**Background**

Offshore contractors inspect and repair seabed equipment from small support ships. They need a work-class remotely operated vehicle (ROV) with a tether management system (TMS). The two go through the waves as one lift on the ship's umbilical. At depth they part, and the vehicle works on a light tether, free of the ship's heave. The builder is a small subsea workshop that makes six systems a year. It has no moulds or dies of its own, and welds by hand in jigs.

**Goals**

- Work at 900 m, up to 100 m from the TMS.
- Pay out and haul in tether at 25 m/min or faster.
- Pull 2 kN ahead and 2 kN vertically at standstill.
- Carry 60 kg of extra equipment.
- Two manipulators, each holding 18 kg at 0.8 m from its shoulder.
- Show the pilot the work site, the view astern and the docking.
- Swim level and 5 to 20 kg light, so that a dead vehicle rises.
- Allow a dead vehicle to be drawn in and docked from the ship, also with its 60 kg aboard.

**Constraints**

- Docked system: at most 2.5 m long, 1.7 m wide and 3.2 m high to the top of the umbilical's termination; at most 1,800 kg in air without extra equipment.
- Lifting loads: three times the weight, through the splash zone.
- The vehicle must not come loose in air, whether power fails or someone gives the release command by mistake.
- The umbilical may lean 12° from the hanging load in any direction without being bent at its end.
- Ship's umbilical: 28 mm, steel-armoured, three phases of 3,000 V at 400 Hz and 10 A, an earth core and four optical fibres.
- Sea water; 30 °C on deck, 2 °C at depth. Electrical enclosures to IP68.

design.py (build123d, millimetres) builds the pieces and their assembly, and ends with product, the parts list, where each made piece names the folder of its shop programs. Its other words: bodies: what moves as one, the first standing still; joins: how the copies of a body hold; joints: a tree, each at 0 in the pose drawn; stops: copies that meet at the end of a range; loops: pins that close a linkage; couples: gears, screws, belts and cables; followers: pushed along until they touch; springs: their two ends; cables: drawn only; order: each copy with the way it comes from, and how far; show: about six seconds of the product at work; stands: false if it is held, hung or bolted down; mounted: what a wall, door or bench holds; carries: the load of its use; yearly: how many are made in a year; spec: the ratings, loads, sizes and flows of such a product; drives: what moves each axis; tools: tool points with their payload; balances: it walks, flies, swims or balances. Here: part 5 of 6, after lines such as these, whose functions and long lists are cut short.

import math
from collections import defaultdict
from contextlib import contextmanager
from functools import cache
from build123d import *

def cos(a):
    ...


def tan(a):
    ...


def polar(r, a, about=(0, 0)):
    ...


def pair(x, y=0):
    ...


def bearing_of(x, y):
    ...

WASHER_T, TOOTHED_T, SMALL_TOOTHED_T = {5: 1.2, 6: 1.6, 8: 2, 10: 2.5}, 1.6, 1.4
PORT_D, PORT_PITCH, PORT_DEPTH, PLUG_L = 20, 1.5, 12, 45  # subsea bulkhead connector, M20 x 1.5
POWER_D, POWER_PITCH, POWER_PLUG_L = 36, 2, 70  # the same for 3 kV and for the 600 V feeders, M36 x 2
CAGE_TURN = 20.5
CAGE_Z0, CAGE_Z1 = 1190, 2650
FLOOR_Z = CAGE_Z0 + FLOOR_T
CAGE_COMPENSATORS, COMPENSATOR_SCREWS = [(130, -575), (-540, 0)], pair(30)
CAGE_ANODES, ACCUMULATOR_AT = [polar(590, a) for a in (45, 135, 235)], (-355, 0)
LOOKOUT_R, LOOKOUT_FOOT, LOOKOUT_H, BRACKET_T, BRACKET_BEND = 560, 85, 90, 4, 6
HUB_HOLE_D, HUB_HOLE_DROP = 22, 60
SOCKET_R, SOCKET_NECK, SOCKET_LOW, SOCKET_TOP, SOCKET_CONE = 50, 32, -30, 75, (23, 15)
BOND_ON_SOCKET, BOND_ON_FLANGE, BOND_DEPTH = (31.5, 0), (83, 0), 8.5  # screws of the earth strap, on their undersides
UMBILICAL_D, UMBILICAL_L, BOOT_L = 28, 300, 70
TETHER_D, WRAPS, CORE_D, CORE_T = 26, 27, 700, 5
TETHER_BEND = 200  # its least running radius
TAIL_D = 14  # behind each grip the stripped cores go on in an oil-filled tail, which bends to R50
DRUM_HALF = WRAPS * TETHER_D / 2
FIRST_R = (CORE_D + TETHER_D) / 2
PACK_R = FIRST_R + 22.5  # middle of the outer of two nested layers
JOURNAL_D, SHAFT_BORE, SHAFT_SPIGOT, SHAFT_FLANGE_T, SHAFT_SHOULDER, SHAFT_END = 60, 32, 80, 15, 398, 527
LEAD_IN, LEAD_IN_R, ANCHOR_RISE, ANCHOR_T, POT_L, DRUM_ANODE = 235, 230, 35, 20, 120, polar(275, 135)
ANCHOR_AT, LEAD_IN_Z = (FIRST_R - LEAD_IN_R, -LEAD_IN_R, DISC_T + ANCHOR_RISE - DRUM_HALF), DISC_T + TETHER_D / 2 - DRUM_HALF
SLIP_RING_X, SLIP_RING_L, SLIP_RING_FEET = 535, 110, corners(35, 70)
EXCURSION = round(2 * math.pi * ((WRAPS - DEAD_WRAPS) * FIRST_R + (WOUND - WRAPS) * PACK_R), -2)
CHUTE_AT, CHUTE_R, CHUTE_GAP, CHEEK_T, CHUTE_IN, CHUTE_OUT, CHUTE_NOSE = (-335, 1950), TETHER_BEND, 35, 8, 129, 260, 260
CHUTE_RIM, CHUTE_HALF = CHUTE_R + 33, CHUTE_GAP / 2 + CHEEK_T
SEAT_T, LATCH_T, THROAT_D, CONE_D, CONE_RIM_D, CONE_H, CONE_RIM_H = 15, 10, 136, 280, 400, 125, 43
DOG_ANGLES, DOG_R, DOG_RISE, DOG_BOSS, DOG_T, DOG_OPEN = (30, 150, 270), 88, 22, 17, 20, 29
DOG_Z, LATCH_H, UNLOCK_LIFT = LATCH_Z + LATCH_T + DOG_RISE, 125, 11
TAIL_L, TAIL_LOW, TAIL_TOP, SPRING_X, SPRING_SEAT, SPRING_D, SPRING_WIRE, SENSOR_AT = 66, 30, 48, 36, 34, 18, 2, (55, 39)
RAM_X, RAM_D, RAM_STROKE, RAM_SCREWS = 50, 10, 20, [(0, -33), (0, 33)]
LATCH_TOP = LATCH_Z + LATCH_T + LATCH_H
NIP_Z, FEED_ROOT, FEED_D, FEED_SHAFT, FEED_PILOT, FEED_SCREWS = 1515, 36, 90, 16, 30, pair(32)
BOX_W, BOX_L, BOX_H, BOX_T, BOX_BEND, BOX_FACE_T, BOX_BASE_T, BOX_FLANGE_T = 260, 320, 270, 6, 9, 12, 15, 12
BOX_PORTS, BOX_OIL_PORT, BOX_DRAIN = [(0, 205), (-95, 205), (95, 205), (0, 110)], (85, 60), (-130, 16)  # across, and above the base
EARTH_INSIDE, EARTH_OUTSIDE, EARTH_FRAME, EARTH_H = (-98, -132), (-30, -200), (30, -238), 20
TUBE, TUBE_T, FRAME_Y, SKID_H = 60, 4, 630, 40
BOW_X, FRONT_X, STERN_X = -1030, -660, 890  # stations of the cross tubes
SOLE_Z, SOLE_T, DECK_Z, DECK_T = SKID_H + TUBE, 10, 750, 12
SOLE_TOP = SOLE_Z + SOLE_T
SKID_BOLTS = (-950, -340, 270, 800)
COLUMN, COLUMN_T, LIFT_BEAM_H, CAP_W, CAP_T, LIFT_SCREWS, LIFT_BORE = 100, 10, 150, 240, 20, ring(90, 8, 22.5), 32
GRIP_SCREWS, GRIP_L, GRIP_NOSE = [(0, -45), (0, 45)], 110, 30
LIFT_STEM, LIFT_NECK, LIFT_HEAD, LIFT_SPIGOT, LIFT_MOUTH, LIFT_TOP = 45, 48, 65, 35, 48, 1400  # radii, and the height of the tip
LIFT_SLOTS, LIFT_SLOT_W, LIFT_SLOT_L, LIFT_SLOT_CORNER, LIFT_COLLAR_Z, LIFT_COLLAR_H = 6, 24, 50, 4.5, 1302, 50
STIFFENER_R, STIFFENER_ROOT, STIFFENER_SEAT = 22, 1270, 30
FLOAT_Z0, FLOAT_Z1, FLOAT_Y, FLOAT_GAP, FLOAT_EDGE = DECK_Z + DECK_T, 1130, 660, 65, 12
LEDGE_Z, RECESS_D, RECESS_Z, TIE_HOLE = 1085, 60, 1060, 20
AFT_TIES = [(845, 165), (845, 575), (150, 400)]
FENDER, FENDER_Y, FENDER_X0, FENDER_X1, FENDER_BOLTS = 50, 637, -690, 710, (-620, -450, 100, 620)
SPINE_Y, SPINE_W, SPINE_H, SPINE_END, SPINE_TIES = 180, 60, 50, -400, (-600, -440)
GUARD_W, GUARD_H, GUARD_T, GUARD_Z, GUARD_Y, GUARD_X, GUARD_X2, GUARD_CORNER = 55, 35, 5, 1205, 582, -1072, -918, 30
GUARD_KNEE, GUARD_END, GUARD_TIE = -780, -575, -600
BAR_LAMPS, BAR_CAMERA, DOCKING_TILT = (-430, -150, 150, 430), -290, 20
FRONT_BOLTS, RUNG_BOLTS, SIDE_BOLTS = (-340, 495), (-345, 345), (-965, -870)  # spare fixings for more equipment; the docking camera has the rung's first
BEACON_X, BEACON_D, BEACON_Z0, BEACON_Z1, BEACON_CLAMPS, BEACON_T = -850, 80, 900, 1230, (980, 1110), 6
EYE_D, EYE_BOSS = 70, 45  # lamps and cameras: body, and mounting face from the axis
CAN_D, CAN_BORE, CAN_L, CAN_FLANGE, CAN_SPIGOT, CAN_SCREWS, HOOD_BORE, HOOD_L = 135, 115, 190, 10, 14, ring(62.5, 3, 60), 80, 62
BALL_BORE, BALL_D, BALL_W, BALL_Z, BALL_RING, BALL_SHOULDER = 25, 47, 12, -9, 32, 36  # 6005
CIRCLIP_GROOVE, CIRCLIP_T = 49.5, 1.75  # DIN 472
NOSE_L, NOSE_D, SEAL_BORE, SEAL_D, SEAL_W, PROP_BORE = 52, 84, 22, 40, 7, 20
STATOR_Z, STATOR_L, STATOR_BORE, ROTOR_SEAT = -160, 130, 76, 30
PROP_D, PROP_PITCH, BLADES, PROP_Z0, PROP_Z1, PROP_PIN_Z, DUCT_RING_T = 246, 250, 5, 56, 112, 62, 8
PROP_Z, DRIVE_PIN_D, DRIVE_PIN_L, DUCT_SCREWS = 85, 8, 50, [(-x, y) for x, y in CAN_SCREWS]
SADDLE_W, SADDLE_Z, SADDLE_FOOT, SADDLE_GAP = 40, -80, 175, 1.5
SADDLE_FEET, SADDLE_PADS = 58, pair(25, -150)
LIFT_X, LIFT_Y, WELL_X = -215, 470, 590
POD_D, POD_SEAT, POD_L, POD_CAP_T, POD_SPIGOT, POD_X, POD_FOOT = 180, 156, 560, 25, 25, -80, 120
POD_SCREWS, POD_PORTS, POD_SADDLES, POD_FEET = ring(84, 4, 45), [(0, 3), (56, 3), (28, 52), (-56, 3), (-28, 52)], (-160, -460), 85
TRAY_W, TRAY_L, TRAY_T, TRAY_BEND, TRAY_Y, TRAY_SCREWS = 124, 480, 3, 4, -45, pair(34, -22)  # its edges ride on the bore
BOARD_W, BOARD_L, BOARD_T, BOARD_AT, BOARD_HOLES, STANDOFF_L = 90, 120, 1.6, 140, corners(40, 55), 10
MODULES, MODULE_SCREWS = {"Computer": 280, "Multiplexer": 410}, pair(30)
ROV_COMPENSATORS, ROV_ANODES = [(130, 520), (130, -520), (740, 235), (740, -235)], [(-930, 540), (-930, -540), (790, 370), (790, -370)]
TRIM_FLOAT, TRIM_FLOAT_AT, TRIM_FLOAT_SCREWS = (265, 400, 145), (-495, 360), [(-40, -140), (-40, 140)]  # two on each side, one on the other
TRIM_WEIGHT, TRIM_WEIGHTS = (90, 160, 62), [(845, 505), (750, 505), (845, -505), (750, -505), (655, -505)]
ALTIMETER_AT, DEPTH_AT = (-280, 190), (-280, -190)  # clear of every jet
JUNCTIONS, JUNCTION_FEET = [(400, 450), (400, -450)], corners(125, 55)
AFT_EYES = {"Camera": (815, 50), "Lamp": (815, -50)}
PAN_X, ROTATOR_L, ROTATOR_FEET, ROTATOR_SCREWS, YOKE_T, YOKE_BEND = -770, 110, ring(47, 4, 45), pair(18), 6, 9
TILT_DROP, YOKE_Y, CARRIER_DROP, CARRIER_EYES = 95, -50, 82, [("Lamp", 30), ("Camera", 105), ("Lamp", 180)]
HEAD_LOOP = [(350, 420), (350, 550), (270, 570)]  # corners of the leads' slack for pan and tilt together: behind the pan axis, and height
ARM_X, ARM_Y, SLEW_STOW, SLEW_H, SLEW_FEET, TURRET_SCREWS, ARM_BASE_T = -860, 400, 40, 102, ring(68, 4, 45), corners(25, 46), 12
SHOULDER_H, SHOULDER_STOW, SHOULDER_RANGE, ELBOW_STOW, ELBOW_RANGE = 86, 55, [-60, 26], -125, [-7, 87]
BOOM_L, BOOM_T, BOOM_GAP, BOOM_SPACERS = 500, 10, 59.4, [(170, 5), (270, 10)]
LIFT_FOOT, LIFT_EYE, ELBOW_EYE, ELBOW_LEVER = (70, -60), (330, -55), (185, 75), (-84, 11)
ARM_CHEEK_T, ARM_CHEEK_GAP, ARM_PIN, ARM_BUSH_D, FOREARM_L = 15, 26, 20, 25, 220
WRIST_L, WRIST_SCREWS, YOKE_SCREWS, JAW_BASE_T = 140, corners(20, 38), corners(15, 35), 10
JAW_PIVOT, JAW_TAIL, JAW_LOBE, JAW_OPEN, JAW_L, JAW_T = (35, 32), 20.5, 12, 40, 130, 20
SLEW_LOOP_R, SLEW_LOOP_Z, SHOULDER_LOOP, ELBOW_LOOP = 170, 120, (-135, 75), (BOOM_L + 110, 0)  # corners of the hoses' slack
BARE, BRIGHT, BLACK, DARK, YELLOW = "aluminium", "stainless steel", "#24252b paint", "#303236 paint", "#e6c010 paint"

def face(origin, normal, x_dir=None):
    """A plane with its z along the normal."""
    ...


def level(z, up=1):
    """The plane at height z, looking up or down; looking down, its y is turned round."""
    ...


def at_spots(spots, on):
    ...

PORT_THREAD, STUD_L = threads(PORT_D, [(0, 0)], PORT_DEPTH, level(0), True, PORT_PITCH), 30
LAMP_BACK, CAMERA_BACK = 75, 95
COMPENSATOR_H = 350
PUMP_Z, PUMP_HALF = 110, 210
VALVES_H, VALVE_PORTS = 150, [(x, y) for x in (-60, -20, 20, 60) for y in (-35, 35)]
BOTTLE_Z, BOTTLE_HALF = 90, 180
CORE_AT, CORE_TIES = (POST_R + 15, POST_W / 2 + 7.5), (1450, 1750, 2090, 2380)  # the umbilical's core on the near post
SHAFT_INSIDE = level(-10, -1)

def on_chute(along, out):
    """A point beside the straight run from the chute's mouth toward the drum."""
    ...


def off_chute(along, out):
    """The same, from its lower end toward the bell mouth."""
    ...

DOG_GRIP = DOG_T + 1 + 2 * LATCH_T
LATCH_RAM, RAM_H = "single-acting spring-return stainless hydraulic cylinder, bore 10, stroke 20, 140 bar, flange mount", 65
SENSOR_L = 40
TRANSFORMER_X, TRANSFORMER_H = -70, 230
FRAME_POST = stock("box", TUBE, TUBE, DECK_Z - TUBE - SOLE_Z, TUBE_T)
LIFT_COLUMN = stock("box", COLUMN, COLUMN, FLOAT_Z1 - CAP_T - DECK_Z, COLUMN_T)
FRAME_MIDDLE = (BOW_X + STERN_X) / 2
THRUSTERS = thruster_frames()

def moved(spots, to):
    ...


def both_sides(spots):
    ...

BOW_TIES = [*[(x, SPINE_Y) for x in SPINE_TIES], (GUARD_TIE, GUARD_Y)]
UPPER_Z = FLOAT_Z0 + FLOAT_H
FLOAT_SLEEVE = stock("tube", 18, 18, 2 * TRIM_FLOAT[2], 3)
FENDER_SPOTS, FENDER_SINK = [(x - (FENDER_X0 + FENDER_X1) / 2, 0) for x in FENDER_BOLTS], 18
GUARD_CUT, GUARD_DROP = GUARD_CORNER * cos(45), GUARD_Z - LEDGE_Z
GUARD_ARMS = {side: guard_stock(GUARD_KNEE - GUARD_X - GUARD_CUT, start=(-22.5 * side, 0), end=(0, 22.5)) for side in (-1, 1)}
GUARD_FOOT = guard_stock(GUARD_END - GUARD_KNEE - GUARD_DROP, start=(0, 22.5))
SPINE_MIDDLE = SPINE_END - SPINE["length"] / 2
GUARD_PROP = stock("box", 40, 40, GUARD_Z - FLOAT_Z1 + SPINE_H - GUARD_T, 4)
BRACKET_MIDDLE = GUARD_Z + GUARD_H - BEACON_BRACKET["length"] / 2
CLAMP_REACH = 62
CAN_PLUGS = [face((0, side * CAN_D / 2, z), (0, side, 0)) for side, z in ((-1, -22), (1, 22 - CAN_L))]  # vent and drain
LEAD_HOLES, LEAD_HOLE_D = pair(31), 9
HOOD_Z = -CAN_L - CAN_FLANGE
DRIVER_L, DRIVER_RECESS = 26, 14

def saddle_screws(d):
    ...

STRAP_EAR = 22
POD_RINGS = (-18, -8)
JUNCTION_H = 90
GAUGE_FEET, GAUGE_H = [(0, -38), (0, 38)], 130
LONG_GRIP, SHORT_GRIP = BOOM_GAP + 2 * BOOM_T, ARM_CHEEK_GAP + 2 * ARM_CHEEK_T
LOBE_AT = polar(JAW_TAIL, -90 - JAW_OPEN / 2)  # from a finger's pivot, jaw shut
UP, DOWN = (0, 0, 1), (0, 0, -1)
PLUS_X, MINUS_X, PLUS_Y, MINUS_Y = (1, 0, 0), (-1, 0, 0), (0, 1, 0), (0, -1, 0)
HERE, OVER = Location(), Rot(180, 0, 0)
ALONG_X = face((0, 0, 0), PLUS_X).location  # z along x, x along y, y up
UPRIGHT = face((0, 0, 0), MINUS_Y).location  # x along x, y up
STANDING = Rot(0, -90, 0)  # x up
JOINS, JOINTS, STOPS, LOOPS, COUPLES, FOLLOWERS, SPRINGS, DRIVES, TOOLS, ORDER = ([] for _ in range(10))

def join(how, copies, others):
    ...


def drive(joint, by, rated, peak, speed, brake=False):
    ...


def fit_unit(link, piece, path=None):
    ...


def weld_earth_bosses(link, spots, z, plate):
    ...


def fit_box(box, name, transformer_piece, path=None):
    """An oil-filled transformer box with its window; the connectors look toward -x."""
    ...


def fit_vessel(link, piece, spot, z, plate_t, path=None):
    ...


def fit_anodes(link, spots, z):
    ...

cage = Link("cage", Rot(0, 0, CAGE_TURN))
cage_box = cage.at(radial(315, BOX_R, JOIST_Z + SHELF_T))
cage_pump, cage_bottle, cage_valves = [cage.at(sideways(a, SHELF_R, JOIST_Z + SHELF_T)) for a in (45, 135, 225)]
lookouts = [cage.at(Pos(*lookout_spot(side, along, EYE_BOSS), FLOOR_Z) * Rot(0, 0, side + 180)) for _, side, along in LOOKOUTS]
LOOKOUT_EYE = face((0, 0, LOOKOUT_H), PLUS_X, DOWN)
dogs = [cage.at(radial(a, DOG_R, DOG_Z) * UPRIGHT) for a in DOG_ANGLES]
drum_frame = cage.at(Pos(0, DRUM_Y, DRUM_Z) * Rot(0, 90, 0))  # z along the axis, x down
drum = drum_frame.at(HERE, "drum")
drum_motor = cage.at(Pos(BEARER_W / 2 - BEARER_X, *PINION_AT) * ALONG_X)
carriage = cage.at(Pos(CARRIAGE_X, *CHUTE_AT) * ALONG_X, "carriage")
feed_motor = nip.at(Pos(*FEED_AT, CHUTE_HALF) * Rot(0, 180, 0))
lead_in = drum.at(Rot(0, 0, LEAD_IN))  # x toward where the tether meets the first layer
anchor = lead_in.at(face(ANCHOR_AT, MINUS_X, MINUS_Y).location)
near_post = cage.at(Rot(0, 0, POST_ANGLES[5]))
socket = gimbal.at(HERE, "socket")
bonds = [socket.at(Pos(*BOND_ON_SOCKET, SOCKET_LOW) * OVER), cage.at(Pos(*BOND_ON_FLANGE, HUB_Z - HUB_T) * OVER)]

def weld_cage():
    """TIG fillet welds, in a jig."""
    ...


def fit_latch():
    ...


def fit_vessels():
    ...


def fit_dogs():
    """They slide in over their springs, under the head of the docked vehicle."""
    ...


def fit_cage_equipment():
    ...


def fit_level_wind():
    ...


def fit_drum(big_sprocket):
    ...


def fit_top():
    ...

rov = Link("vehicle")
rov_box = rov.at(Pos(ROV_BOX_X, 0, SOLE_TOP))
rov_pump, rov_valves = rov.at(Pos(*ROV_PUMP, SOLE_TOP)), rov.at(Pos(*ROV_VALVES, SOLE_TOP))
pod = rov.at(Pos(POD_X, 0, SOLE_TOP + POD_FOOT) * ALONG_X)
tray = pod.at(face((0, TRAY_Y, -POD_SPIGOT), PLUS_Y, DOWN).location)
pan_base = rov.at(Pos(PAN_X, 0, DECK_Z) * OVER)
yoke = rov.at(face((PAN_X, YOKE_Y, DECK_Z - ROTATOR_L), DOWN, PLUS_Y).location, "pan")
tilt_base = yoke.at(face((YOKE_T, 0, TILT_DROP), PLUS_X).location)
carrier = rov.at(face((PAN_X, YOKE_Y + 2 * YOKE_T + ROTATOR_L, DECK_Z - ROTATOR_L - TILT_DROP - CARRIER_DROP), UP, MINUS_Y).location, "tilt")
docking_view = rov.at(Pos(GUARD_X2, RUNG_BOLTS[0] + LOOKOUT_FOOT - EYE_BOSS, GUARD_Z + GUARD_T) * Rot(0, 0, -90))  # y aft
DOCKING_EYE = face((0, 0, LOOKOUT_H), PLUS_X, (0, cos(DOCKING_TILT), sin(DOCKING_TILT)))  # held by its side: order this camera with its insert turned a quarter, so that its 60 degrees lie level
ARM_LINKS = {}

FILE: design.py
def weld_frame():
    """MIG fillet welds, in a jig; painted afterwards."""
    across = lambda x, z: Pos(x, 0, z) * Rot(0, 0, 90)
    low, high = SOLE_Z - TUBE / 2, DECK_Z - TUBE / 2
    first = rov.put("Bottom rail", Pos(FRAME_MIDDLE, -FRAME_Y, low))
    tubes = rov.put("Cross tube", [across(x, low) for x in (BOW_X, FRONT_X, 0, STERN_X)], weld=first)
    second = rov.put("Bottom rail", Pos(FRAME_MIDDLE, FRAME_Y, low), weld=tubes)
    sole = rov.put("Sole plate", Pos(0, 0, SOLE_Z), weld=tubes)
    weld_earth_bosses(rov_box, [EARTH_FRAME], 0, sole)
    tops, middles = [], []
    for side, rail in ((-1, first), (1, second)):
        rov.put("Short sleeve", [Pos(x, side * FRAME_Y, low) * STANDING for x in SKID_BOLTS], weld=rail)
        posts = rov.put("Frame post", [Pos(x, side * FRAME_Y, SOLE_Z + FRAME_POST["length"] / 2) * STANDING for x in (FRONT_X, 0, STERN_X)], weld=rail)
        tops.append(rov.put("Top rail", Pos((FRONT_X + STERN_X) / 2, side * FRAME_Y, high), weld=posts))
        middles.append(posts[1])
    tubes = rov.put("Cross tube", [across(x, high) for x in (FRONT_X, STERN_X)], weld=tops)
    beam = rov.put("Lift beam", across(0, DECK_Z - LIFT_BEAM_H / 2), UP, 150, weld=tops + middles)
    column = rov.put("Lift column", Pos(0, 0, DECK_Z + LIFT_COLUMN["length"] / 2) * STANDING, weld=beam)
    rov.put("Deck plate", Pos(0, 0, DECK_Z), UP, 400, weld=[*tubes, beam])
    rov.put("Column cap", Pos(0, 0, FLOAT_Z1 - CAP_T), weld=column)
    for side in (-1, 1):
        rov.put("Skid", Pos(FRAME_MIDDLE, side * FRAME_Y, SKID_H / 2), DOWN, 40)
        rov.bolted(10, 120, [(x, -side * FRAME_Y) for x in SKID_BOLTS], level(0, -1), SOLE_Z, "Sunk screw")


def clamp_on(link, kind, d, held):
    """A saddle and its strap, drawn shut across the gap by two screws."""
    lower = link.put(f"{kind} saddle", HERE, MINUS_Y, clamp=held)
    link.put(f"{kind} strap", HERE, PLUS_Y, clamp=held)
    link.screws(8, 40, saddle_screws(d), face((0, STRAP_EAR, 0), PLUS_Y))
    return lower


def fit_thruster(name, place):
    case = rov.at(place)
    rotor, lifts = case.at(HERE, f"{name} propeller"), "lift" in name

    def bearing(z, shaft, way, travel):
        """Pressed onto the bare shaft by its inner ring."""
        rings = [rotor.copy("Bearing inner", Pos(0, 0, z)), case.copy("Bearing outer", Pos(0, 0, z))]
        case.step(rings, way, travel)
        join("press", rings[0], shaft)

    from_the_side = [(0, 0, -70), (-math.copysign(130, place.position.X), 0, 0), (0, math.copysign(700, place.position.Y), 0)]
    with rov.aside(f"{name} thruster", UP, 320, None if lifts else from_the_side):
        tube = case.put("Thruster tube")
        stator = case.put("Stator", Pos(0, 0, STATOR_Z), UP, CAN_L, glue=tube)
        with case.aside(f"{name} rotor", UP, CAN_L + 10):
            shaft = rotor.put("Thruster shaft")
            for z in (BALL_Z, BALL_Z + BALL_W):
                bearing(z, shaft, UP, 130)
            nose = case.put("Thruster nose", HERE, UP, 140)
            case.put("Circlip", Pos(0, 0, BALL_Z - CIRCLIP_T), DOWN, CAN_L, snap=nose)
            case.put("Shaft seal", Pos(0, 0, NOSE_L - SEAL_W), UP, 80, press=nose)
            case.o_ring(CAN_BORE, -CAN_SPIGOT / 2, DOWN, nose)
            magnets = rotor.put("Rotor", Pos(0, 0, STATOR_Z + 5), DOWN, CAN_L, glue=shaft)
            bearing(CAN_SPIGOT - CAN_L - BALL_W, shaft, DOWN, 40)
        case.screws(5, 20, CAN_SCREWS, level(CAN_FLANGE))
        case.put("Duct", HERE, UP, 120)
        case.put("Duct sleeve", [Pos(*spot, CAN_FLANGE + DUCT_RING_T / 2) * STANDING for spot in DUCT_SCREWS], UP, 150)
        case.screws_with_washers(5, 30, DUCT_SCREWS, level(CAN_FLANGE + DUCT_RING_T))
        for on in CAN_PLUGS:
            case.put("Bleed plug", on.offset(-0.5).location, tuple(on.z_dir), 20)
        with case.aside(f"{name} bulkhead", DOWN, 30):
            bulkhead = case.put("Thruster bulkhead", Pos(0, 0, -CAN_L))
            case.o_ring(CAN_BORE, CAN_SPIGOT / 2 - CAN_L, UP, bulkhead)
            case.o_ring(HOOD_BORE, HOOD_Z - CAN_SPIGOT / 2, DOWN, bulkhead)
        with case.aside(f"{name} hood", DOWN, 30):
            hood = case.put("Thruster hood", Pos(0, 0, HOOD_Z))
            case.put("Thruster driver", Pos(0, 0, HOOD_Z - HOOD_L + PORT_DEPTH), UP, 60, glue=hood)
            case.put("Hose connector", Pos(0, 0, HOOD_Z - HOOD_L) * OVER, DOWN, 20)
        case.screws(5, 30, [(x, -y) for x, y in CAN_SCREWS], level(HOOD_Z - CAN_FLANGE, -1))
        rotor.put("Drive pin", Pos(-DRIVE_PIN_L / 2, 0, PROP_PIN_Z) * ALONG_X, path=[(DRIVE_PIN_L, 0, 0), (0, 0, 150)], press=shaft)
        rotor.put("Propeller")
        rotor.put("Propeller washer", Pos(0, 0, PROP_Z1))
        rotor.screws(8, 20, [(0, 0)], level(PROP_Z1 + 4))
        clamp_on(case.at(Pos(0, 0, SADDLE_Z)), "Thruster", CAN_D, tube)
    if lifts:
        case.screws(10, 35, [(x, -y) for x, y in SADDLE_PADS], level(SADDLE_Z - SADDLE_W / 2 - DECK_T, -1), travel=235)
    else:
        case.screws(10, 30, pair(SADDLE_FEET, SADDLE_Z), face((0, -SADDLE_FOOT - DECK_T, 0), MINUS_Y), "Sunk screw")
    case.joint(f"{name} thruster", "hinge", rotor.body)
    drive(f"{name} thruster", [stator, magnets], 30, 45, 9600)


def fit_pod():
    with pod.aside("pod", PLUS_Y, 60):
        head = pod.put("Pod head")
        pod.put("Connector", at_spots(POD_PORTS, level(POD_CAP_T)), UP, 20)
        for z in POD_RINGS:
            pod.o_ring(POD_SEAT, z, DOWN, head)
        with pod.aside("pod tray", DOWN, 30):
            sheet = tray.put("Pod tray")
            spots = [(BOARD_AT + y, x) for x, y in BOARD_HOLES]
            tray.put("Standoff", [Pos(*spot) for spot in spots], DOWN, 20, press=sheet)
            tray.put("Valve board", Pos(BOARD_AT, 0, STANDOFF_L) * Rot(0, 0, -90))
            tray.screws(3, 8, spots, level(STANDOFF_L + BOARD_T))
        tray.screws(6, 12, [(x, y - TRAY_Y) for x, y in TRAY_SCREWS], face((TRAY_T, 0, 0), PLUS_X))
        for piece, x in MODULES.items():
            tray.put(piece, Pos(x, 0, TRAY_T))
            tray.screws(4, 10, moved(MODULE_SCREWS, (x, 0)), level(0, -1))
        tube = pod.put("Pod tube", HERE, DOWN, 520)
        pod.screws(6, 40, POD_SCREWS, level(POD_CAP_T))
        far = pod.at(level(-POD_L, -1).location)
        with far.aside("pod cap", UP, 40):
            cap = far.put("Pod cap")
            far.put("Vent valve", Pos(0, 0, POD_CAP_T), UP, 20)
            for z in POD_RINGS:
                far.o_ring(POD_SEAT, z, DOWN, cap)
        far.screws(6, 40, POD_SCREWS, level(POD_CAP_T))
        for x in POD_SADDLES:
            clamp_on(pod.at(Pos(0, 0, x - POD_X)), "Pod", POD_D, tube)
    rov.screws(10, 30, both_sides([(x, POD_FEET) for x in POD_SADDLES]), level(SOLE_Z, -1))


def fit_vehicle_equipment():
    fit_box(rov_box, "vehicle box", "Vehicle transformer")
    fit_unit(rov_pump, "Power unit")
    fit_unit(rov_valves, "Valve pack")
    fit_anodes(rov, ROV_ANODES, SOLE_TOP)
    rov.put("Trim weight", [Pos(*spot, SOLE_TOP) for spot in TRIM_WEIGHTS], UP, 50)
    rov.screws_with_washers(10, 75, TRIM_WEIGHTS, level(SOLE_TOP + TRIM_WEIGHT[2]))
    for piece, spot in (("Altimeter", ALTIMETER_AT), ("Depth sensor", DEPTH_AT)):
        rov.put(piece, Pos(*spot, SOLE_TOP), UP, 50)
        rov.screws(8, 18, moved(GAUGE_FEET, spot), level(SOLE_TOP + 8))
    for piece, (x, y) in AFT_EYES.items():
        rov.put(piece, Pos(x, y, SOLE_TOP) * OVER, UP, 50)
        rov.screws(8, 25, [(x, -y)], level(SOLE_Z, -1))
    for spot in JUNCTIONS:
        box = rov.at(Pos(*spot, SOLE_TOP))
        box.put("Junction box", HERE, UP, 100)
        box.screws(8, 18, JUNCTION_FEET, level(8), travel=130)
    grip = rov.at(Pos(0, 0, DECK_Z - LIFT_BEAM_H) * OVER)
    grip.put("Tether grip", HERE, UP, 20)
    grip.screws(8, 20, GRIP_SCREWS, level(10), travel=130)


def fit_under_thrusters():
    for x, y in ROV_COMPENSATORS:
        fit_vessel(rov, "Compensator", (x, y), SOLE_TOP, SOLE_T, [(0, 0, 5), (400, 0, 0) if x > WELL_X else (0, y, 0)])
    for spot in both_sides([TRIM_FLOAT_AT]):
        seat, top = rov.at(Pos(*spot, SOLE_TOP)), level(FLOAT_SLEEVE["length"])
        with seat.aside(f"trim floats {spot[1]}", path=[(0, 0, 5), (0, spot[1] * 1.5, 0)]):
            for z in (0, TRIM_FLOAT[2]):
                seat.put("Trim float", Pos(0, 0, z))
            seat.put("Float sleeve", [Pos(*at, TRIM_FLOAT[2]) * STANDING for at in TRIM_FLOAT_SCREWS], UP, 300)
        seat.put("Washer M10", at_spots(TRIM_FLOAT_SCREWS, top), UP, 30)
        seat.tie_rods(10, 320, TRIM_FLOAT_SCREWS, top.offset(WASHER_T[10]), DOWN)


def fit_rotator(base, name, length):
    case, output = base.copy("Rotator"), base.at(HERE, name).copy("Rotator output")
    base.step([case, output], UP, 40)
    base.screws(6, length, ROTATOR_FEET, level(8), travel=ROTATOR_L + 20)
    base.joint(name, "hinge", name, range=[-45, 45])
    drive(name, [case, output], 20, 30, 30, True)


def fit_camera_head():
    fit_rotator(pan_base, "pan", 20)
    yoke.put("Pan yoke", HERE, UP, 40)
    yoke.screws(6, 14, [(-YOKE_Y, x) for x, _ in ROTATOR_SCREWS], level(YOKE_T))
    fit_rotator(tilt_base, "tilt", 14)
    with carrier.aside("camera head", MINUS_X, 40):
        carrier.put("Camera carrier")
        for piece, x in CARRIER_EYES:
            carrier.put(piece, Pos(x, 0, 0) * Rot(0, 0, -90), DOWN)
            carrier.screws(8, 20, [(x, 0)], level(YOKE_T))
    carrier.screws(6, 14, moved(ROTATOR_SCREWS, (0, -CARRIER_DROP)), face((0, 0, 0), MINUS_X))


def fit_cylinder(name, foot_link, foot, eye_link, eye, way):
    """A cylinder from a pin of one link to a pin of the other."""
    to = (foot_link.frame.inverse() * eye_link.frame * Pos(*eye)).position - Vector(*foot)
    barrel = foot_link.at(Pos(*foot) * Rot(0, 0, bearing_of(to.X, to.Y)), f"{name} cylinder")
    rod = barrel.at(Pos(to.length, 0, 0), f"{name} rod")
    parts = [barrel.copy("Arm cylinder"), rod.copy("Arm rod")]
    barrel.step(parts, way, 120)
    foot_link.pin("Short pin", ARM_PIN, SHORT_GRIP, foot, bearing_of(*foot))
    eye_link.pin("Long pin", ARM_PIN, LONG_GRIP, eye)
    foot_link.joint(f"{name} cylinder", "hinge", barrel.body, (*foot, 0))
    barrel.joint(f"{name} rod", "slide", rod.body, axis=PLUS_X, range=[255 - to.length, 380 - to.length])
    LOOPS.append({"between": [rod.body, eye_link.body], "at": eye_link.point(*eye), "axis": eye_link.way(UP)})
    return barrel, parts


def weld_cheeks(link, piece, base, way):
    """Two bushed cheeks on a base."""
    cheeks = link.put(piece, [Pos(0, 0, z) for z in (-SHORT_GRIP / 2, ARM_CHEEK_GAP / 2)], way, weld=base)
    for side, cheek in zip((-1, 1), cheeks):
        link.put("Arm bush", level(side * SHORT_GRIP / 2, side).location, (0, 0, side), 30, press=cheek)


def fit_arm(name, side):
    base = rov.at(Pos(ARM_X, side * ARM_Y, SOLE_TOP))
    top = base.at(Rot(0, 0, 180 + side * SLEW_STOW), f"{name} turret")
    turret = top.at(Pos(0, 0, SLEW_H + ARM_BASE_T + SHOULDER_H) * UPRIGHT)
    boom = turret.at(Rot(0, 0, SHOULDER_STOW), f"{name} boom")
    forearm = boom.at(Pos(BOOM_L, 0) * Rot(0, 0, ELBOW_STOW), f"{name} forearm")
    wrist_case = forearm.at(Pos(FOREARM_L + ARM_BASE_T, 0) * ALONG_X)
    wrist = wrist_case.at(HERE, f"{name} wrist")
    palm = forearm.at(Pos(FOREARM_L + ARM_BASE_T + WRIST_L + JAW_BASE_T, 0), wrist.body)
    slew = [base.copy("Slew actuator"), top.copy("Slew output")]
    base.step(slew, UP, 50)
    base.bolted(10, 35, SLEW_FEET, level(12), 12 + SOLE_T)
    with top.aside(f"{name} turret", UP, 50):
        weld_cheeks(turret, "Turret cheek", top.put("Turret base", Pos(0, 0, SLEW_H)), PLUS_Y)
    top.screws(8, 25, TURRET_SCREWS, level(SLEW_H + ARM_BASE_T))
    with boom.aside(f"{name} boom", PLUS_X, 130):
        plate = boom.put("Boom plate", Pos(0, 0, -LONG_GRIP / 2))
        spacers = boom.put("Boom spacer", [Pos(*spot) * STANDING for spot in BOOM_SPACERS], weld=plate)
        boom.put("Boom plate", Pos(0, 0, BOOM_GAP / 2), weld=spacers)
    boom.pin("Long pin", ARM_PIN, LONG_GRIP)
    lift, lift_parts = fit_cylinder(f"{name} shoulder", turret, LIFT_FOOT, boom, LIFT_EYE, MINUS_Y)
    with boom.aside(f"{name} forearm", PLUS_X, 130):
        weld_cheeks(forearm, "Forearm cheek", wrist_case.put("Wrist flange", Pos(0, 0, -ARM_BASE_T)), MINUS_X)
        motor, spindle, ram = wrist_case.copy("Wrist motor"), wrist.copy("Wrist spindle"), wrist.at(HERE, f"{name} ram").copy("Jaw ram")
        wrist.step([motor, spindle, ram], UP, 40)
        wrist_case.screws(8, 25, WRIST_SCREWS, level(-ARM_BASE_T, -1))
        with wrist.aside(f"{name} jaw", UP, 70):
            disc = wrist.put("Jaw base", Pos(0, 0, WRIST_L))
            palm.put("Jaw cheek", [Pos(0, 0, z) for z in (-CHUTE_HALF, CHUTE_HALF - ARM_CHEEK_T)], PLUS_X, weld=disc)
        wrist.screws(6, 20, YOKE_SCREWS, level(WRIST_L + JAW_BASE_T))
        for k, turn in enumerate((HERE, OVER), 1):
            knuckle = palm.at(turn * Pos(*JAW_PIVOT))
            finger = knuckle.at(HERE, f"{name} finger {k}")
            finger.put("Finger", HERE, PLUS_Y, 60)
            knuckle.pin("Small pin", 10, 2 * CHUTE_HALF)
            knuckle.joint(finger.body, "hinge", finger.body, range=[0, JAW_OPEN])
            LOOPS.append({"between": [f"{name} ram", finger.body], "type": "slot", "at": knuckle.point(*LOBE_AT), "axis": knuckle.way(UP), "along": knuckle.way(PLUS_Y)})
    boom.pin("Long pin", ARM_PIN, LONG_GRIP, (BOOM_L, 0))
    fold, fold_parts = fit_cylinder(f"{name} elbow", forearm, ELBOW_LEVER, boom, ELBOW_EYE, MINUS_Y)
    base.joint(f"{name} slew", "hinge", top.body, axis=(0, 0, -side), range=[0, 120])
    turret.joint(f"{name} shoulder", "hinge", boom.body, range=SHOULDER_RANGE, after={f"{name} elbow": 80})
    boom.joint(f"{name} elbow", "hinge", forearm.body, (BOOM_L, 0, 0), range=ELBOW_RANGE)
    wrist_case.joint(f"{name} wrist", "hinge", wrist.body)
    wrist.joint(f"{name} jaw", "slide", f"{name} ram", range=[0, 14])
    # Shoulder and elbow go to their cylinders' ends. At 140 bar these push 11.2 kN and pull 6.8 kN, on a lever of 53 or more.
    # The arms have no brakes: pilot-operated checks in the valve pack hold each joint
    drive(f"{name} slew", slew, 250, 300, 30, True)
    drive(f"{name} shoulder", lift_parts, 400, 590, 25, True)
    drive(f"{name} elbow", fold_parts, 350, 390, 25, True)
    drive(f"{name} wrist", [motor, spindle], 60, 80, 180, True)
    drive(f"{name} jaw", [spindle, ram], 3000, 4000, 7, True)
    TOOLS.append({"on": disc, "at": palm.point(JAW_PIVOT[0] + 80, 0), "payload_kg": 18})
    ARM_LINKS[side] = (base, turret, boom, forearm, lift, fold)


def tie_down(spots, z, length, **way_in):
    """Rods from height z through the floats and the deck, on both sides."""
    rov.tie_rods(12, length, both_sides(spots), level(z))
    rov.nuts_behind(12, both_sides(spots), level(z), z - DECK_Z, 130, **way_in)


def fit_floats():
    with rov.aside("lift point"):
        stem = rov.put("Lift point", Pos(0, 0, FLOAT_Z1) * Rot(0, 0, CAGE_TURN + DOG_ANGLES[0]))
        rov.put("Lift collar", Pos(0, 0, LIFT_COLLAR_Z - LIFT_COLLAR_H), DOWN, 170, weld=stem)
        rov.put("Lift flange", Pos(0, 0, FLOAT_Z1), DOWN, weld=stem)
        rov.put("Bend stiffener", Pos(0, 0, STIFFENER_ROOT), UP, 140, glue=stem)
    rov.screws(12, 40, LIFT_SCREWS, level(FLOAT_Z1 + CAP_T))
    for name, side in (("Port", -1), ("Starboard", 1)):
        rov.put("Aft underfloat", Pos(0, 0, FLOAT_Z0) if side > 0 else Pos(0, 0, UPPER_Z) * OVER, UP, 700)
        rov.put(f"{name} bow underfloat", Pos(0, 0, FLOAT_Z0), UP, 700)
        rov.put(f"{name} aft float", Pos(0, 0, UPPER_Z), UP, 520)
        rov.put(f"{name} bow float", Pos(0, 0, UPPER_Z), UP, 520)
    rov.put("Float washer", [Pos(*spot, RECESS_Z) for spot in both_sides(AFT_TIES)])
    tie_down(AFT_TIES, RECESS_Z + 4, 350)
    for side in (-1, 1):
        rov.put("Fender", Pos((FENDER_X0 + FENDER_X1) / 2, side * FENDER_Y, LEDGE_Z + FENDER / 2))
        rov.tie_rods(10, 380, [(x, side * FENDER_Y) for x in FENDER_BOLTS], level(LEDGE_Z + FENDER - FENDER_SINK))


def fit_guard():
    """TIG butt and fillet welds; painted afterwards."""
    across = lambda x: Pos(x, 0, GUARD_Z) * Rot(0, 0, 90)
    with rov.aside("guard", UP, 400):
        front = rov.put("Guard front", across(GUARD_X))
        rov.put("Guard rib", [Pos(GUARD_X, y, GUARD_Z + GUARD_T) * UPRIGHT for y in (-30, 30)], weld=front)
        arms = {}
        for name, side in (("Port", -1), ("Starboard", 1)):
            y = side * GUARD_Y
            mitre = rov.put("Guard mitre", Pos(GUARD_X + GUARD_CUT / 2, y - side * GUARD_CUT / 2, GUARD_Z) * Rot(0, 0, 90 - 45 * side), weld=front)
            arms[side] = rov.put(f"{name} guard arm", Pos(GUARD_KNEE - GUARD_ARMS[side]["length"] / 2, y, GUARD_Z), weld=mitre)
            slope = rov.put("Guard slope", Pos(GUARD_KNEE + GUARD_DROP / 2, y, GUARD_Z - GUARD_DROP / 2) * Rot(0, 45, 0), PLUS_X, weld=arms[side])
            rov.put("Guard foot", Pos(GUARD_END - GUARD_FOOT["length"] / 2, y, LEDGE_Z), PLUS_X, weld=slope)
            rov.put("Guard cap", Pos(GUARD_KNEE - 30, y, GUARD_Z + GUARD_H), weld=arms[side])
            rov.put("Beacon bracket", face((BEACON_X, y + side * GUARD_W / 2, BRACKET_MIDDLE), (0, side, 0), UP).location, (0, side, 0), weld=arms[side])
        rung = rov.put("Guard rung", across(GUARD_X2), weld=list(arms.values()))
        for side in (-1, 1):
            prop = rov.put("Guard prop", Pos(GUARD_X2, side * SPINE_Y, GUARD_Z - GUARD_PROP["length"] / 2) * STANDING, DOWN, weld=rung)
            rov.put("Guard spine", Pos(SPINE_MIDDLE, side * SPINE_Y, FLOAT_Z1 - SPINE_H), DOWN, weld=prop)
        spares = [*[(GUARD_X, y) for y in FRONT_BOLTS], (GUARD_X2, RUNG_BOLTS[1]), *both_sides([(x, GUARD_Y) for x in SIDE_BOLTS])]
        rov.bolted(8, 18, spares, level(GUARD_Z + GUARD_T), GUARD_T)
        with docking_view.aside("docking camera"):
            docking_view.put("Lookout bracket")
            docking_view.put("Camera", DOCKING_EYE.location, MINUS_X)
            docking_view.screws(8, 16, [(0, 0)], DOCKING_EYE.offset(BRACKET_T))
        docking_view.bolted(8, 20, [(LOOKOUT_FOOT - EYE_BOSS, 0)], level(BRACKET_T), BRACKET_T + GUARD_T)
        bracket_y = -GUARD_Y - GUARD_W / 2
        beacon = rov.at(Pos(BEACON_X, bracket_y - BEACON_T - CLAMP_REACH, 0))
        clamps = beacon.put("Beacon clamp", [Pos(0, 0, z) for z in BEACON_CLAMPS], MINUS_Y)
        rov.screws(8, 18, [(BEACON_X, -z) for z in BEACON_CLAMPS], face((0, bracket_y, 0), PLUS_Y))
        body = beacon.copy("Beacon")
        beacon.step([body, beacon.copy("Beacon transducer")], UP, 360)
        join("clamp", clamps, body)
        for piece, x, ys in (("Lamp", GUARD_X, BAR_LAMPS), ("Camera", GUARD_X, [BAR_CAMERA]), ("Sonar", GUARD_X2, [0])):
            rov.put(piece, [Pos(x, y, GUARD_Z) * Rot(0, 0, 180) for y in ys], DOWN)
            rov.screws(8, 20, [(x, y) for y in ys], level(GUARD_Z + GUARD_T))
    tie_down(BOW_TIES[:-1], FLOAT_Z1 - SPINE_H + GUARD_T, 375, path_at=lambda spot: [(0, 0, -50), (-520 - spot[0], -spot[1], 0), (0, 0, 600)])
    tie_down(BOW_TIES[-1:], LEDGE_Z + GUARD_T, 375)


HAULED_UP = {"drum": -round(math.degrees(UNLOCK_LIFT / PACK_R), 3)}  # the winch draws the vehicle off the dogs, up to its landing
UNLATCHED = {f"latch {k}": RAM_STROKE for k in (1, 2, 3)}
weld_cage()
fit_latch()
fit_vessels()
with rov.aside("vehicle", DOWN, 400):
    weld_frame()
    fit_pod()
    fit_vehicle_equipment()
    for thruster_name, thruster_place in THRUSTERS.items():
        fit_thruster(thruster_name, thruster_place)
    fit_under_thrusters()
    fit_camera_head()
    fit_arm("port", -1)
    fit_arm("starboard", 1)
    fit_floats()
    fit_guard()
fit_dogs()
fit_cage_equipment()
COIL = fit_drum(fit_level_wind())
UMBILICAL = fit_top()

cage.joint("excursion", "cord", "vehicle", (0, 0, NIP_Z), DOWN, range=[-UNLOCK_LIFT, EXCURSION], after=UNLATCHED)
STOPS.append({"joint": "excursion", "at": -UNLOCK_LIFT, "between": ["Lift point-1", "Latch guide-1"]})
COUPLES.append({"follows": "excursion", "drive": "drum", "ratio": math.radians(PACK_R), "drum": COIL})

# ======================================================================== cables and hoses

CABLES = []
LEAD_WIRE, HOSE, ORANGE, TETHER, EARTH, PIPE = "black plastic", "black rubber", "#c8501c plastic", "#dcb410 plastic", "#5c9a28 plastic", BRIGHT


def via(link, *corners):
    return [(link.body, Vector(link.point(*corner))) for corner in corners]


def port(link, spot, way):
    return link.body, Vector(link.point(*spot)), Vector(link.way(way))


def cable(d, finish, start, corners, end, bend=5, lead=4):
    """Leaves and enters its ports square, and takes each corner on a radius of bend diameters, or on what the runs beside it leave."""
    line = [start[:2], (start[0], start[1] + start[2] * lead * d), *corners, (end[0], end[1] + end[2] * lead * d), end[:2]] if corners else [start[:2], end[:2]]
    line = [line[0], *[b for a, b, c in zip(line, line[1:], line[2:]) if (b[1] - a[1]).get_angle(c[1] - b[1]) > 0.5], line[-1]]
    runs = [b[1] - a[1] for a, b in zip(line, line[1:])]
    wants = [0, *[tan(a.get_angle(b) / 2) for a, b in zip(runs, runs[1:])], 0]
    room = [run.length / max(a + b, 1e-6) for run, a, b in zip(runs, wants, wants[1:])]
    through = [(*line[0], start[2])]
    for k, (body, at) in enumerate(line[1:-1], 1):
        reach = wants[k] * min(bend * d, room[k - 1], room[k])
        for run, side in ((runs[k - 1], -1), (runs[k], 1)):
            point = at + run.normalized() * side * reach
            if min((point - through[-1][1]).length, (point - end[1]).length) > d / 2:
                through.append((body, point, run.normalized()))
    through.append((*line[-1], -end[2]))
    CABLES.append({"d": d, "finish": finish, "through": [[body, [round(v, 1) for v in at], [round(v, 3) for v in way]] for body, at, way in through]})


def box_port(box, k):
    across, z = BOX_PORTS[k]
    return port(box, (-BOX_W / 2 - (POWER_PLUG_L if k < 3 else PLUG_L), -across, BOX_BASE_T + z), MINUS_X)


def box_oil_port(box):
    return port(box, (-BOX_W / 2 - STUD_L, -BOX_OIL_PORT[0], BOX_BASE_T + BOX_OIL_PORT[1]), MINUS_X)


def earth_port(box, spot, z):
    """A ring lug under the washer of an earth screw."""
    return port(box, (spot[0], spot[1] + 9, z + EARTH_H), UP)


def pump_port(pump, k):
    """Motor lead, compensator, pressure, return."""
    return port(pump, *[((-40, -80, PUMP_Z), MINUS_Y), ((-PUMP_HALF, 0, PUMP_Z), MINUS_X), ((140, 0, PUMP_Z + 70), UP), ((190, 0, PUMP_Z + 50), UP)][k])


def valve_port(pack, k):
    """Eight on top, then three in each end."""
    if k < len(VALVE_PORTS):
        return port(pack, (*VALVE_PORTS[k], VALVES_H), UP)
    side, across = divmod(k - len(VALVE_PORTS), 3)
    return port(pack, (85 * (2 * side - 1), 42 * (across - 1), 80), (2 * side - 1, 0, 0))

def ram_port(k):
    return port(dogs[k], (RAM_X + 15, LATCH_TOP + LATCH_T + RAM_H - 8 - DOG_Z, 0), PLUS_X)


def bottle_port(side, k):
    """Five in a ring on each end, and one in its middle."""
    return port(cage_bottle, (side * BOTTLE_HALF, *polar(42 * (k < 5), 72 * k + 90, (0, BOTTLE_Z))), (side, 0, 0))


def oil_port(link, spot, z, angle):
    return port(link, (*polar(55, angle, spot), z), (*polar(1, angle), 0))


def level_port(link, spot, z):
    """The level sensor of a compensator that stands at height z."""
    return port(link, (*spot, z + COMPENSATOR_H), UP)


def eye_port(link, piece):
    return port(link, (-(LAMP_BACK if piece == "Lamp" else CAMERA_BACK), 0, -EYE_BOSS), MINUS_X)


def junction_port(side, k):
    """Six in the inboard wall, then the lid's, in rows of five."""
    x, y = JUNCTIONS[side < 0]
    if k < 6:
        return port(rov, (x - 80 + 32 * k, y - side * 80, SOLE_TOP + 50), (0, -side, 0))
    row, column = divmod(k - 6, 5)
    return port(rov, (x - 80 + 40 * column, y + side * (50 - 50 * row), SOLE_TOP + JUNCTION_H), UP)


def thruster_port(name):
    return port(rov.at(THRUSTERS[name]), (0, 0, HOOD_Z - HOOD_L - PLUG_L), DOWN)


def pod_port(k):
    return port(pod, (*POD_PORTS[k], POD_CAP_T + PLUG_L), UP)


def bar_port(piece, y):
    return eye_port(rov.at(Pos(GUARD_X, y, GUARD_Z) * Rot(0, 0, 180)), piece)


# Supply rails
#   3 kV 400 Hz, 3 phases, 10 A: ship's breaker and contactor > umbilical > cage box > slip ring > drum > tether > vehicle box.
#       The stop button and the insulation monitor open that contactor; drum brake and latch dogs then shut by their springs.
#       An earth core runs with the phases in umbilical, slip ring and tether, to a screw of its own in each box, and a strap bonds each box to its frame.
#       The gimbal's bushes insulate, so a strap of 16 mm2 bonds armour and socket to the hub.
#       The fibres take the same way, and go on in the 24 V leads to telemetry bottle and pod.
#   600 V DC, 7 A, cage box: the driver in the cage's power unit.
#   24 V DC, 12 A, cage box: telemetry bottle. Its outputs work the valve pack, two lamps and, through the box, the power unit's run input; its inputs read two cameras,
#       three dog sensors, two oil level sensors and the drum motor's encoder.
#   600 V DC, 72 A, held to 62 by the pod's computer, vehicle box: two junction boxes with a 16 A fuse for each load > seven thruster drivers (14 A peak,
#       three phases and Hall sensors to each stator) and the driver in the vehicle's power unit (7 A).
#   24 V DC, 20 A, vehicle box: pod (computer, multiplexer, valve board), and in the 600 V leads the junction boxes, which fuse it for
#       seven lamps, pan and tilt actuators with their brakes and encoders, three cameras, sonar, altimeter, depth sensor and four oil level sensors.
#       Through them the pod commands and reads these, the thrusters and the power unit. The valve board works the valve pack and dims the lamps.
#       The forward camera on the guard is wired straight to the pod, and the beacon has its own battery.
#   Oil, 140 bar: power unit > valve pack > drum motor and its brake, feed motor and, below 30 m, latch rams; in the vehicle, both arms.
#       Each arm is fed by one sleeve of ten hoses, drawn as one
#   Oil, 0.5 bar over the sea, filled from below; the boxes are bled at the screws in their windows, the thrusters at their plugs. A box's 14.4 l shrink by
#       0.4 l at 1000 m and 30 K colder, of the 1.5 l in store. Each circuit has its own compensator: in the cage, the power unit, and the box with
#       slip ring and drum junction; in the vehicle, the power unit, the 3 kV box, and each junction box with the thrusters on its oil-filled leads.
# Leads and hoses are tied to the frames every 300; only the ties on the near post are drawn

# Umbilical, core and tether
cable(UMBILICAL_D, "#1c1c1e plastic", port(socket, (0, 0, UMBILICAL_L), UP), [], port(socket, (0, 0, 1200), DOWN))
cable(14, ORANGE, port(socket, (0, 0, SOCKET_LOW), DOWN), via(cage, *[(0, y, CAGE_Z1 - HUB_HOLE_DROP) for y in (0, -160)]) + via(near_post, (300, 40, 2545), (*CORE_AT, 2555), (*CORE_AT, 1290))
      + via(cage, (-130, -535, 1560)), box_port(cage_box, 2))
cable(14, ORANGE, box_port(cage_box, 1), via(cage, (455, 50, 1710), (530, 20, 2005), (495, 60, 2185)), port(drum_frame, (-55, 0, SLIP_RING_X + 40), MINUS_X))
cable(14, ORANGE, port(drum, (0, 0, SHAFT_END), DOWN), [], port(drum, (0, 0, DRUM_HALF + 6), UP))
cable(TAIL_D, ORANGE, port(drum, (0, 0, DRUM_HALF + SHAFT_INSIDE.origin.Z - POT_L - POWER_PLUG_L), DOWN), via(lead_in, (0, 0, -20), (-130, -60, -150), (-130, *ANCHOR_AT[1:])),
      port(anchor, (0, 0, ANCHOR_T + GRIP_L - GRIP_NOSE), UP), 6)
cable(TETHER_D, TETHER, port(anchor, (0, 0, ANCHOR_T + GRIP_L - GRIP_NOSE), DOWN), via(lead_in, (FIRST_R, *ANCHOR_AT[1:])),
      port(lead_in, (FIRST_R, 0, LEAD_IN_Z), (0, -LEAD_IN_R, ANCHOR_AT[2] - LEAD_IN_Z)), LEAD_IN_R / TETHER_D)
FLEET, DIVE, FREE_SPAN = 49, 84.5, 442  # its turns on the horn and on the bell mouth, with the carriage where it stands, and its run from drum to chute
chute_corners = [(*polar(CHUTE_R / cos((CHUTE_OUT - CHUTE_IN) / 6), CHUTE_IN + k * (CHUTE_OUT - CHUTE_IN) / 6), 0) for k in (1, 3, 5)]
cable(TETHER_D, TETHER, port(carriage, (*on_chute(FREE_SPAN, 0), 0), (*polar(1, CHUTE_IN + 90), 0)),
      via(carriage, *chute_corners, (*off_chute(TETHER_BEND * tan(FLEET / 2), 0), 0)) + via(cage, (0, 0, NIP_Z + TETHER_BEND * tan(DIVE / 2))), port(cage, (0, 0, NIP_Z), UP), TETHER_BEND / TETHER_D)
cable(TETHER_D, TETHER, port(cage, (0, 0, NIP_Z), DOWN), [], port(rov, (0, 0, LIFT_TOP), UP))
TETHER_END = (0, 0, DECK_Z - LIFT_BEAM_H - GRIP_L + GRIP_NOSE)  # in the vehicle it runs straight, down into its grip
cable(TETHER_D, TETHER, port(rov, (0, 0, LIFT_TOP), DOWN), [], port(rov, TETHER_END, UP))
cable(TAIL_D, ORANGE, port(rov, TETHER_END, DOWN), via(rov, (0, 0, SOLE_TOP + BOX_BASE_T + BOX_PORTS[0][1])), box_port(rov_box, 0))

# Earth: the strap across the gimbal, the armour's tail, and the cores and straps at the boxes
cable(6, EARTH, port(bonds[0], (0, -8, 0), UP), via(socket, (BOND_ON_SOCKET[0], 8, -75)) + via(cage, (20, 30, 2560), (75, 30, 2560), (BOND_ON_FLANGE[0], 8, 2620)), port(bonds[1], (0, -8, 0), UP))
cable(3, EARTH, port(bonds[0], (0, 7, 0), UP), via(socket, (BOND_ON_SOCKET[0], -7, SOCKET_LOW - 16), (8, -17, SOCKET_LOW - 16)), port(socket, (8, -17, SOCKET_LOW), DOWN))
cable(3, EARTH, port(cage_box, (BOX_FACE_T - BOX_W / 2, -BOX_PORTS[1][0], BOX_BASE_T + BOX_PORTS[1][1] - 7), PLUS_X), via(cage_box, (-100, 85, 185), (-100, -115, 165), (-98, -123, 90)), earth_port(cage_box, EARTH_INSIDE, BOX_BASE_T))
for box, (inlet_y, inlet_z) in ((cage_box, BOX_PORTS[2]), (rov_box, BOX_PORTS[0])):
    cable(3, EARTH, port(box, (BOX_FACE_T - BOX_W / 2, -inlet_y, BOX_BASE_T + inlet_z - 7), PLUS_X), via(box, (-95, -inlet_y - 8, BOX_BASE_T + inlet_z - 25), (-98, -123, 90)), earth_port(box, EARTH_INSIDE, BOX_BASE_T))
    cable(3, EARTH, earth_port(box, EARTH_OUTSIDE, BOX_BASE_T), via(box, (EARTH_OUTSIDE[0], EARTH_OUTSIDE[1] + 9, 65), (EARTH_FRAME[0], EARTH_FRAME[1] + 9, 65)), earth_port(box, EARTH_FRAME, 0))
    for across, z in BOX_PORTS:
        cable(8, LEAD_WIRE, port(box, (BOX_FACE_T - BOX_W / 2, -across, BOX_BASE_T + z), PLUS_X), [], port(box, (TRANSFORMER_X, -across, BOX_BASE_T + z), MINUS_X))

# Cage: hoses
for k, z in enumerate((-92, -70)):
    cable(12, HOSE, port(feed_motor, (27, 0, z), PLUS_X), via(cage, (-20 - 20 * k, -400, 1490), (-120, -600 + 25 * k, 1330), (30 - 20 * k, -520 + 25 * k, 1300), (40 - 20 * k, -450 + 25 * k, 1480), (-130, -470 + 25 * k, 1560)), valve_port(cage_valves, 1 - k), 7)
cable(18, HOSE, pump_port(cage_pump, 2), via(cage, (310, 240, 1515), (-90, 190, 1315), (-395, 105, 1320)), port(cage, (*polar(45, 135, ACCUMULATOR_AT), FLOOR_Z + 22), (*polar(1, 135), 0)))
cable(12, PIPE, port(cage, (ACCUMULATOR_AT[0], -45, FLOOR_Z + 25), MINUS_Y), via(cage, (-335, -105, 1285)), valve_port(cage_valves, 12))
cable(18, HOSE, valve_port(cage_valves, 8), via(cage, (-105, -305, 1280), (190, -95, 1365), (185, 260, 1465)), pump_port(cage_pump, 3))
cable(16, HOSE, valve_port(cage_valves, 6), via(cage, (-465, -85, 1725)), port(drum_motor, (-43, 0, -120), MINUS_X))
cable(16, HOSE, valve_port(cage_valves, 7), via(cage, (-350, -175, 1525), (-485, -85, 1705)), port(drum_motor, (-43, 0, -165), MINUS_X))
cable(8, PIPE, valve_port(cage_valves, 2), via(cage, (-30, -185, 1450), (135, -80, 1460), (185, 35, 1460)), ram_port(0))
cable(8, PIPE, valve_port(cage_valves, 4), via(cage, (-200, 0, 1445)), ram_port(1))
cable(8, PIPE, valve_port(cage_valves, 3), via(cage, (-75, -215, 1450)), ram_port(2))
cable(12, HOSE, oil_port(cage, CAGE_COMPENSATORS[1], 1330, 90), via(cage, (-460, 85, 1280), (-150, 335, 1365)), pump_port(cage_pump, 1))
cable(10, HOSE, oil_port(cage, CAGE_COMPENSATORS[0], 1330, 120), via(cage, (135, -320, 1280)), box_oil_port(cage_box))
cable(10, HOSE, oil_port(cage, CAGE_COMPENSATORS[0], 1400, 10), via(cage, (205, -470, 1425), (85, -305, 1445), (310, -165, 1610), (500, -105, 1865), (560, 90, 2175)), port(drum_frame, (-55, 0, SLIP_RING_X + 80), MINUS_X))

# Cage: leads
cable(14, LEAD_WIRE, box_port(cage_box, 0), via(cage, (210, 160, 1425)), pump_port(cage_pump, 0))
cable(12, LEAD_WIRE, box_port(cage_box, 3), via(cage, (175, -45, 1440), (145, 110, 1455)), bottle_port(1, 0))
cable(10, LEAD_WIRE, bottle_port(-1, 0), via(cage, (-375, -45, 1415), (-355, -115, 1340)), valve_port(cage_valves, 13))
cable(8, LEAD_WIRE, bottle_port(1, 1), via(cage, (350, 240, 1495)), eye_port(lookouts[0].at(LOOKOUT_EYE.location), "Camera"))
cable(8, LEAD_WIRE, bottle_port(1, 2), via(cage, (65, 200, 1430), (385, 115, 1375)), eye_port(lookouts[1].at(LOOKOUT_EYE.location), "Lamp"))
cable(8, LEAD_WIRE, bottle_port(1, 3), via(cage, (-160, 470, 1395)), eye_port(lookouts[2].at(LOOKOUT_EYE.location), "Camera"))
cable(8, LEAD_WIRE, bottle_port(1, 4), via(cage, (-140, 525, 1370)), eye_port(lookouts[3].at(LOOKOUT_EYE.location), "Lamp"))
cable(5, ORANGE, bottle_port(-1, 1), via(cage, (-355, 80, 1340), (-140, 110, 1320), (140, 110, 1315), (190, 20, 1340)), port(dogs[0], (*SENSOR_AT, DOG_GRIP / 2 + SENSOR_L), UP))
cable(5, ORANGE, bottle_port(-1, 2), via(cage, (-360, 85, 1320), (-115, 155, 1340)), port(dogs[1], (*SENSOR_AT, DOG_GRIP / 2 + SENSOR_L), UP))
cable(5, ORANGE, bottle_port(-1, 3), via(cage, (-375, 105, 1355), (-200, 5, 1310)), port(dogs[2], (*SENSOR_AT, DOG_GRIP / 2 + SENSOR_L), UP))
cable(5, LEAD_WIRE, bottle_port(-1, 4), via(cage, (-470, 50, 1475)), port(drum_motor, (43, 0, -140), PLUS_X))
cable(5, LEAD_WIRE, bottle_port(1, 5), via(cage, (-100, 370, 1410), (120, 150, 1535), (165, -50, 1550), (100, -300, 1570)), level_port(cage, CAGE_COMPENSATORS[0], FLOOR_Z))
cable(5, LEAD_WIRE, bottle_port(-1, 5), via(cage, (-500, 90, 1590)), level_port(cage, CAGE_COMPENSATORS[1], FLOOR_Z))

# Camera head and arms
head = [carrier.at(Pos(x, 0, 0) * Rot(0, 0, -90)) for _, x in CARRIER_EYES]
hanging = lambda k: via(head[k], (-190, 0, -EYE_BOSS)) + via(rov, *[(PAN_X + x, 60 - 60 * k, z) for x, z in HEAD_LOOP], (PAN_X + 270, 20 - 20 * k, 660))
cable(8, LEAD_WIRE, eye_port(head[0], "Lamp"), hanging(0) + via(rov, (335, 355, 235)), junction_port(1, 14))
cable(8, LEAD_WIRE, eye_port(head[1], "Camera"), hanging(1) + via(rov, (-425, -100, 725), (-230, -360, 720), (-110, -440, 640)), junction_port(-1, 13))
cable(8, LEAD_WIRE, eye_port(head[2], "Lamp"), hanging(2) + via(rov, (50, -420, 555)), junction_port(-1, 12))
cable(8, LEAD_WIRE, port(tilt_base, (0, -38, 50), MINUS_Y), via(rov, (PAN_X + 50, 110, 620), (PAN_X + 190, 110, 600), (PAN_X + 200, 60, 670)) + via(rov, (-520, 125, 720), (-240, 360, 720), (-95, 445, 640), (235, 415, 240)), junction_port(1, 12))
cable(8, LEAD_WIRE, port(pan_base, (0, -38, 50), MINUS_Y), via(rov, (-575, 250, 610), (-210, 355, 345), (130, 380, 290)), junction_port(1, 13))
# The arms' hoses loop behind the turret and round the elbow, with slack for the whole of slew, shoulder and elbow together.
for base, turret, boom, forearm, lift, fold in ARM_LINKS.values():
    feed = lambda side, k: port(base, (*polar(56, side * (9 + 18 * k)), 68), (*polar(1, side * (9 + 18 * k)), 0))
    slack = lambda side, k: via(base, (*polar(SLEW_LOOP_R, side * (9 + 18 * k)), SLEW_LOOP_Z)) + via(turret, (*SHOULDER_LOOP, side * (54 + 16 * k)))
    cable(8, HOSE, feed(1, 2), slack(1, 2) + via(turret, (20, 45, 88)), port(lift, (75, 0, 22), UP))
    cable(8, HOSE, feed(-1, 2), slack(-1, 2) + via(turret, (20, 45, -88)) + via(lift, (90, -60, -70), (205, -70, -30)), port(lift, (215, -22, 0), MINUS_Y))
    cable(8, HOSE, feed(1, 1), slack(1, 1) + via(boom, (60, 70, 68), (250, 140, 50)), port(fold, (200, -22, 0), MINUS_Y))
    cable(8, HOSE, feed(-1, 1), slack(-1, 1) + via(boom, (60, 70, -68), (250, 140, -50), (440, 140, -30)), port(fold, (75, -22, 0), MINUS_Y))
    for side in (-1, 1):  # a twin hose each for wrist and jaw
        cable(10, HOSE, feed(side, 0), slack(side, 0) + via(boom, (60, 35, side * 54), (440, 20, side * 54), (*ELBOW_LOOP, side * 70)) + via(forearm, (110, 20, side * 80)), port(forearm, (FOREARM_L + 50, 0, side * 52), (0, 0, side)))
cable(22, HOSE, valve_port(rov_valves, 8), via(rov, (-365, -140, 285), (-640, -145, 150)), port(ARM_LINKS[-1][0], (*polar(56, 60), 40), (*polar(1, 60), 0)))
cable(22, HOSE, valve_port(rov_valves, 10), via(rov, (-370, -45, 325), (-450, 45, 360), (-690, 175, 150)), port(ARM_LINKS[1][0], (*polar(56, -60), 40), (*polar(1, -60), 0)))

# Vehicle: power and oil
cable(18, ORANGE, box_port(rov_box, 2), via(rov, (40, -195, 270)), junction_port(-1, 0))
cable(18, ORANGE, box_port(rov_box, 1), via(rov, (40, 180, 260)), junction_port(1, 0))
cable(14, LEAD_WIRE, box_port(rov_box, 3), [], pod_port(0))
cable(18, HOSE, pump_port(rov_pump, 2), via(rov, (160, 210, 355), (75, 90, 290)), valve_port(rov_valves, 7))
cable(18, HOSE, pump_port(rov_pump, 3), via(rov, (185, 230, 330), (80, -30, 185), (190, -240, 145)), valve_port(rov_valves, 12))
cable(14, LEAD_WIRE, junction_port(1, 1), via(rov, (220, 220, 140)), pump_port(rov_pump, 0))
cable(12, HOSE, oil_port(rov, ROV_COMPENSATORS[0], 170, 180), via(rov, (-210, 385, 170)), pump_port(rov_pump, 1))
cable(10, HOSE, oil_port(rov, ROV_COMPENSATORS[2], 300, 135), via(rov, (465, 455, 225)), junction_port(1, 6))
cable(10, HOSE, oil_port(rov, ROV_COMPENSATORS[3], 300, 225), via(rov, (500, -410, 230)), junction_port(-1, 6))
cable(10, HOSE, oil_port(rov, ROV_COMPENSATORS[1], 280, 45), via(rov, (165, -420, 260)), box_oil_port(rov_box))
cable(14, LEAD_WIRE, junction_port(-1, 2), via(rov, (270, -275, 130), (-155, -175, 135), (-310, -125, 235), (-650, -145, 530), (-700, -125, 555)), thruster_port("port bow"))
cable(14, LEAD_WIRE, junction_port(1, 2), via(rov, (175, 235, 230), (-375, 300, 415), (-740, 175, 450)), thruster_port("starboard bow"))
cable(14, LEAD_WIRE, junction_port(-1, 10), via(rov, (805, -270, 335), (855, -200, 435)), thruster_port("port stern"))
cable(14, LEAD_WIRE, junction_port(1, 10), via(rov, (880, 220, 515)), thruster_port("starboard stern"))
cable(14, LEAD_WIRE, junction_port(-1, 11), via(rov, (25, -455, 395)), thruster_port("port lift"))
cable(14, LEAD_WIRE, junction_port(1, 11), via(rov, (-10, 455, 405)), thruster_port("starboard lift"))
cable(14, LEAD_WIRE, junction_port(-1, 5), via(rov, (455, -80, 345)), thruster_port("stern lift"))
for place in THRUSTERS.values():
    cable(6, "red plastic", port(rov.at(place), (0, 0, HOOD_Z - HOOD_L + PORT_DEPTH), UP), [], port(rov.at(place), (0, 0, HOOD_Z - HOOD_L + PORT_DEPTH + DRIVER_RECESS), DOWN))
    for side, spot in zip((-1, 1), LEAD_HOLES):
        cable(4, "red plastic", port(rov.at(place), (*spot, HOOD_Z - HOOD_L + PORT_DEPTH + DRIVER_L), UP), via(rov.at(place), (*spot, CAN_SPIGOT + 2 - CAN_L)),
              port(rov.at(place), (spot[0] + side * 11, 0, STATOR_Z), (-side * 11, 0, CAN_SPIGOT + 2 - CAN_L - STATOR_Z)), lead=1)

# Vehicle: control
cable(10, LEAD_WIRE, pod_port(3), via(rov, (170, -170, 190)), junction_port(-1, 3))
cable(10, LEAD_WIRE, pod_port(1), via(rov, (195, 195, 155)), junction_port(1, 3))
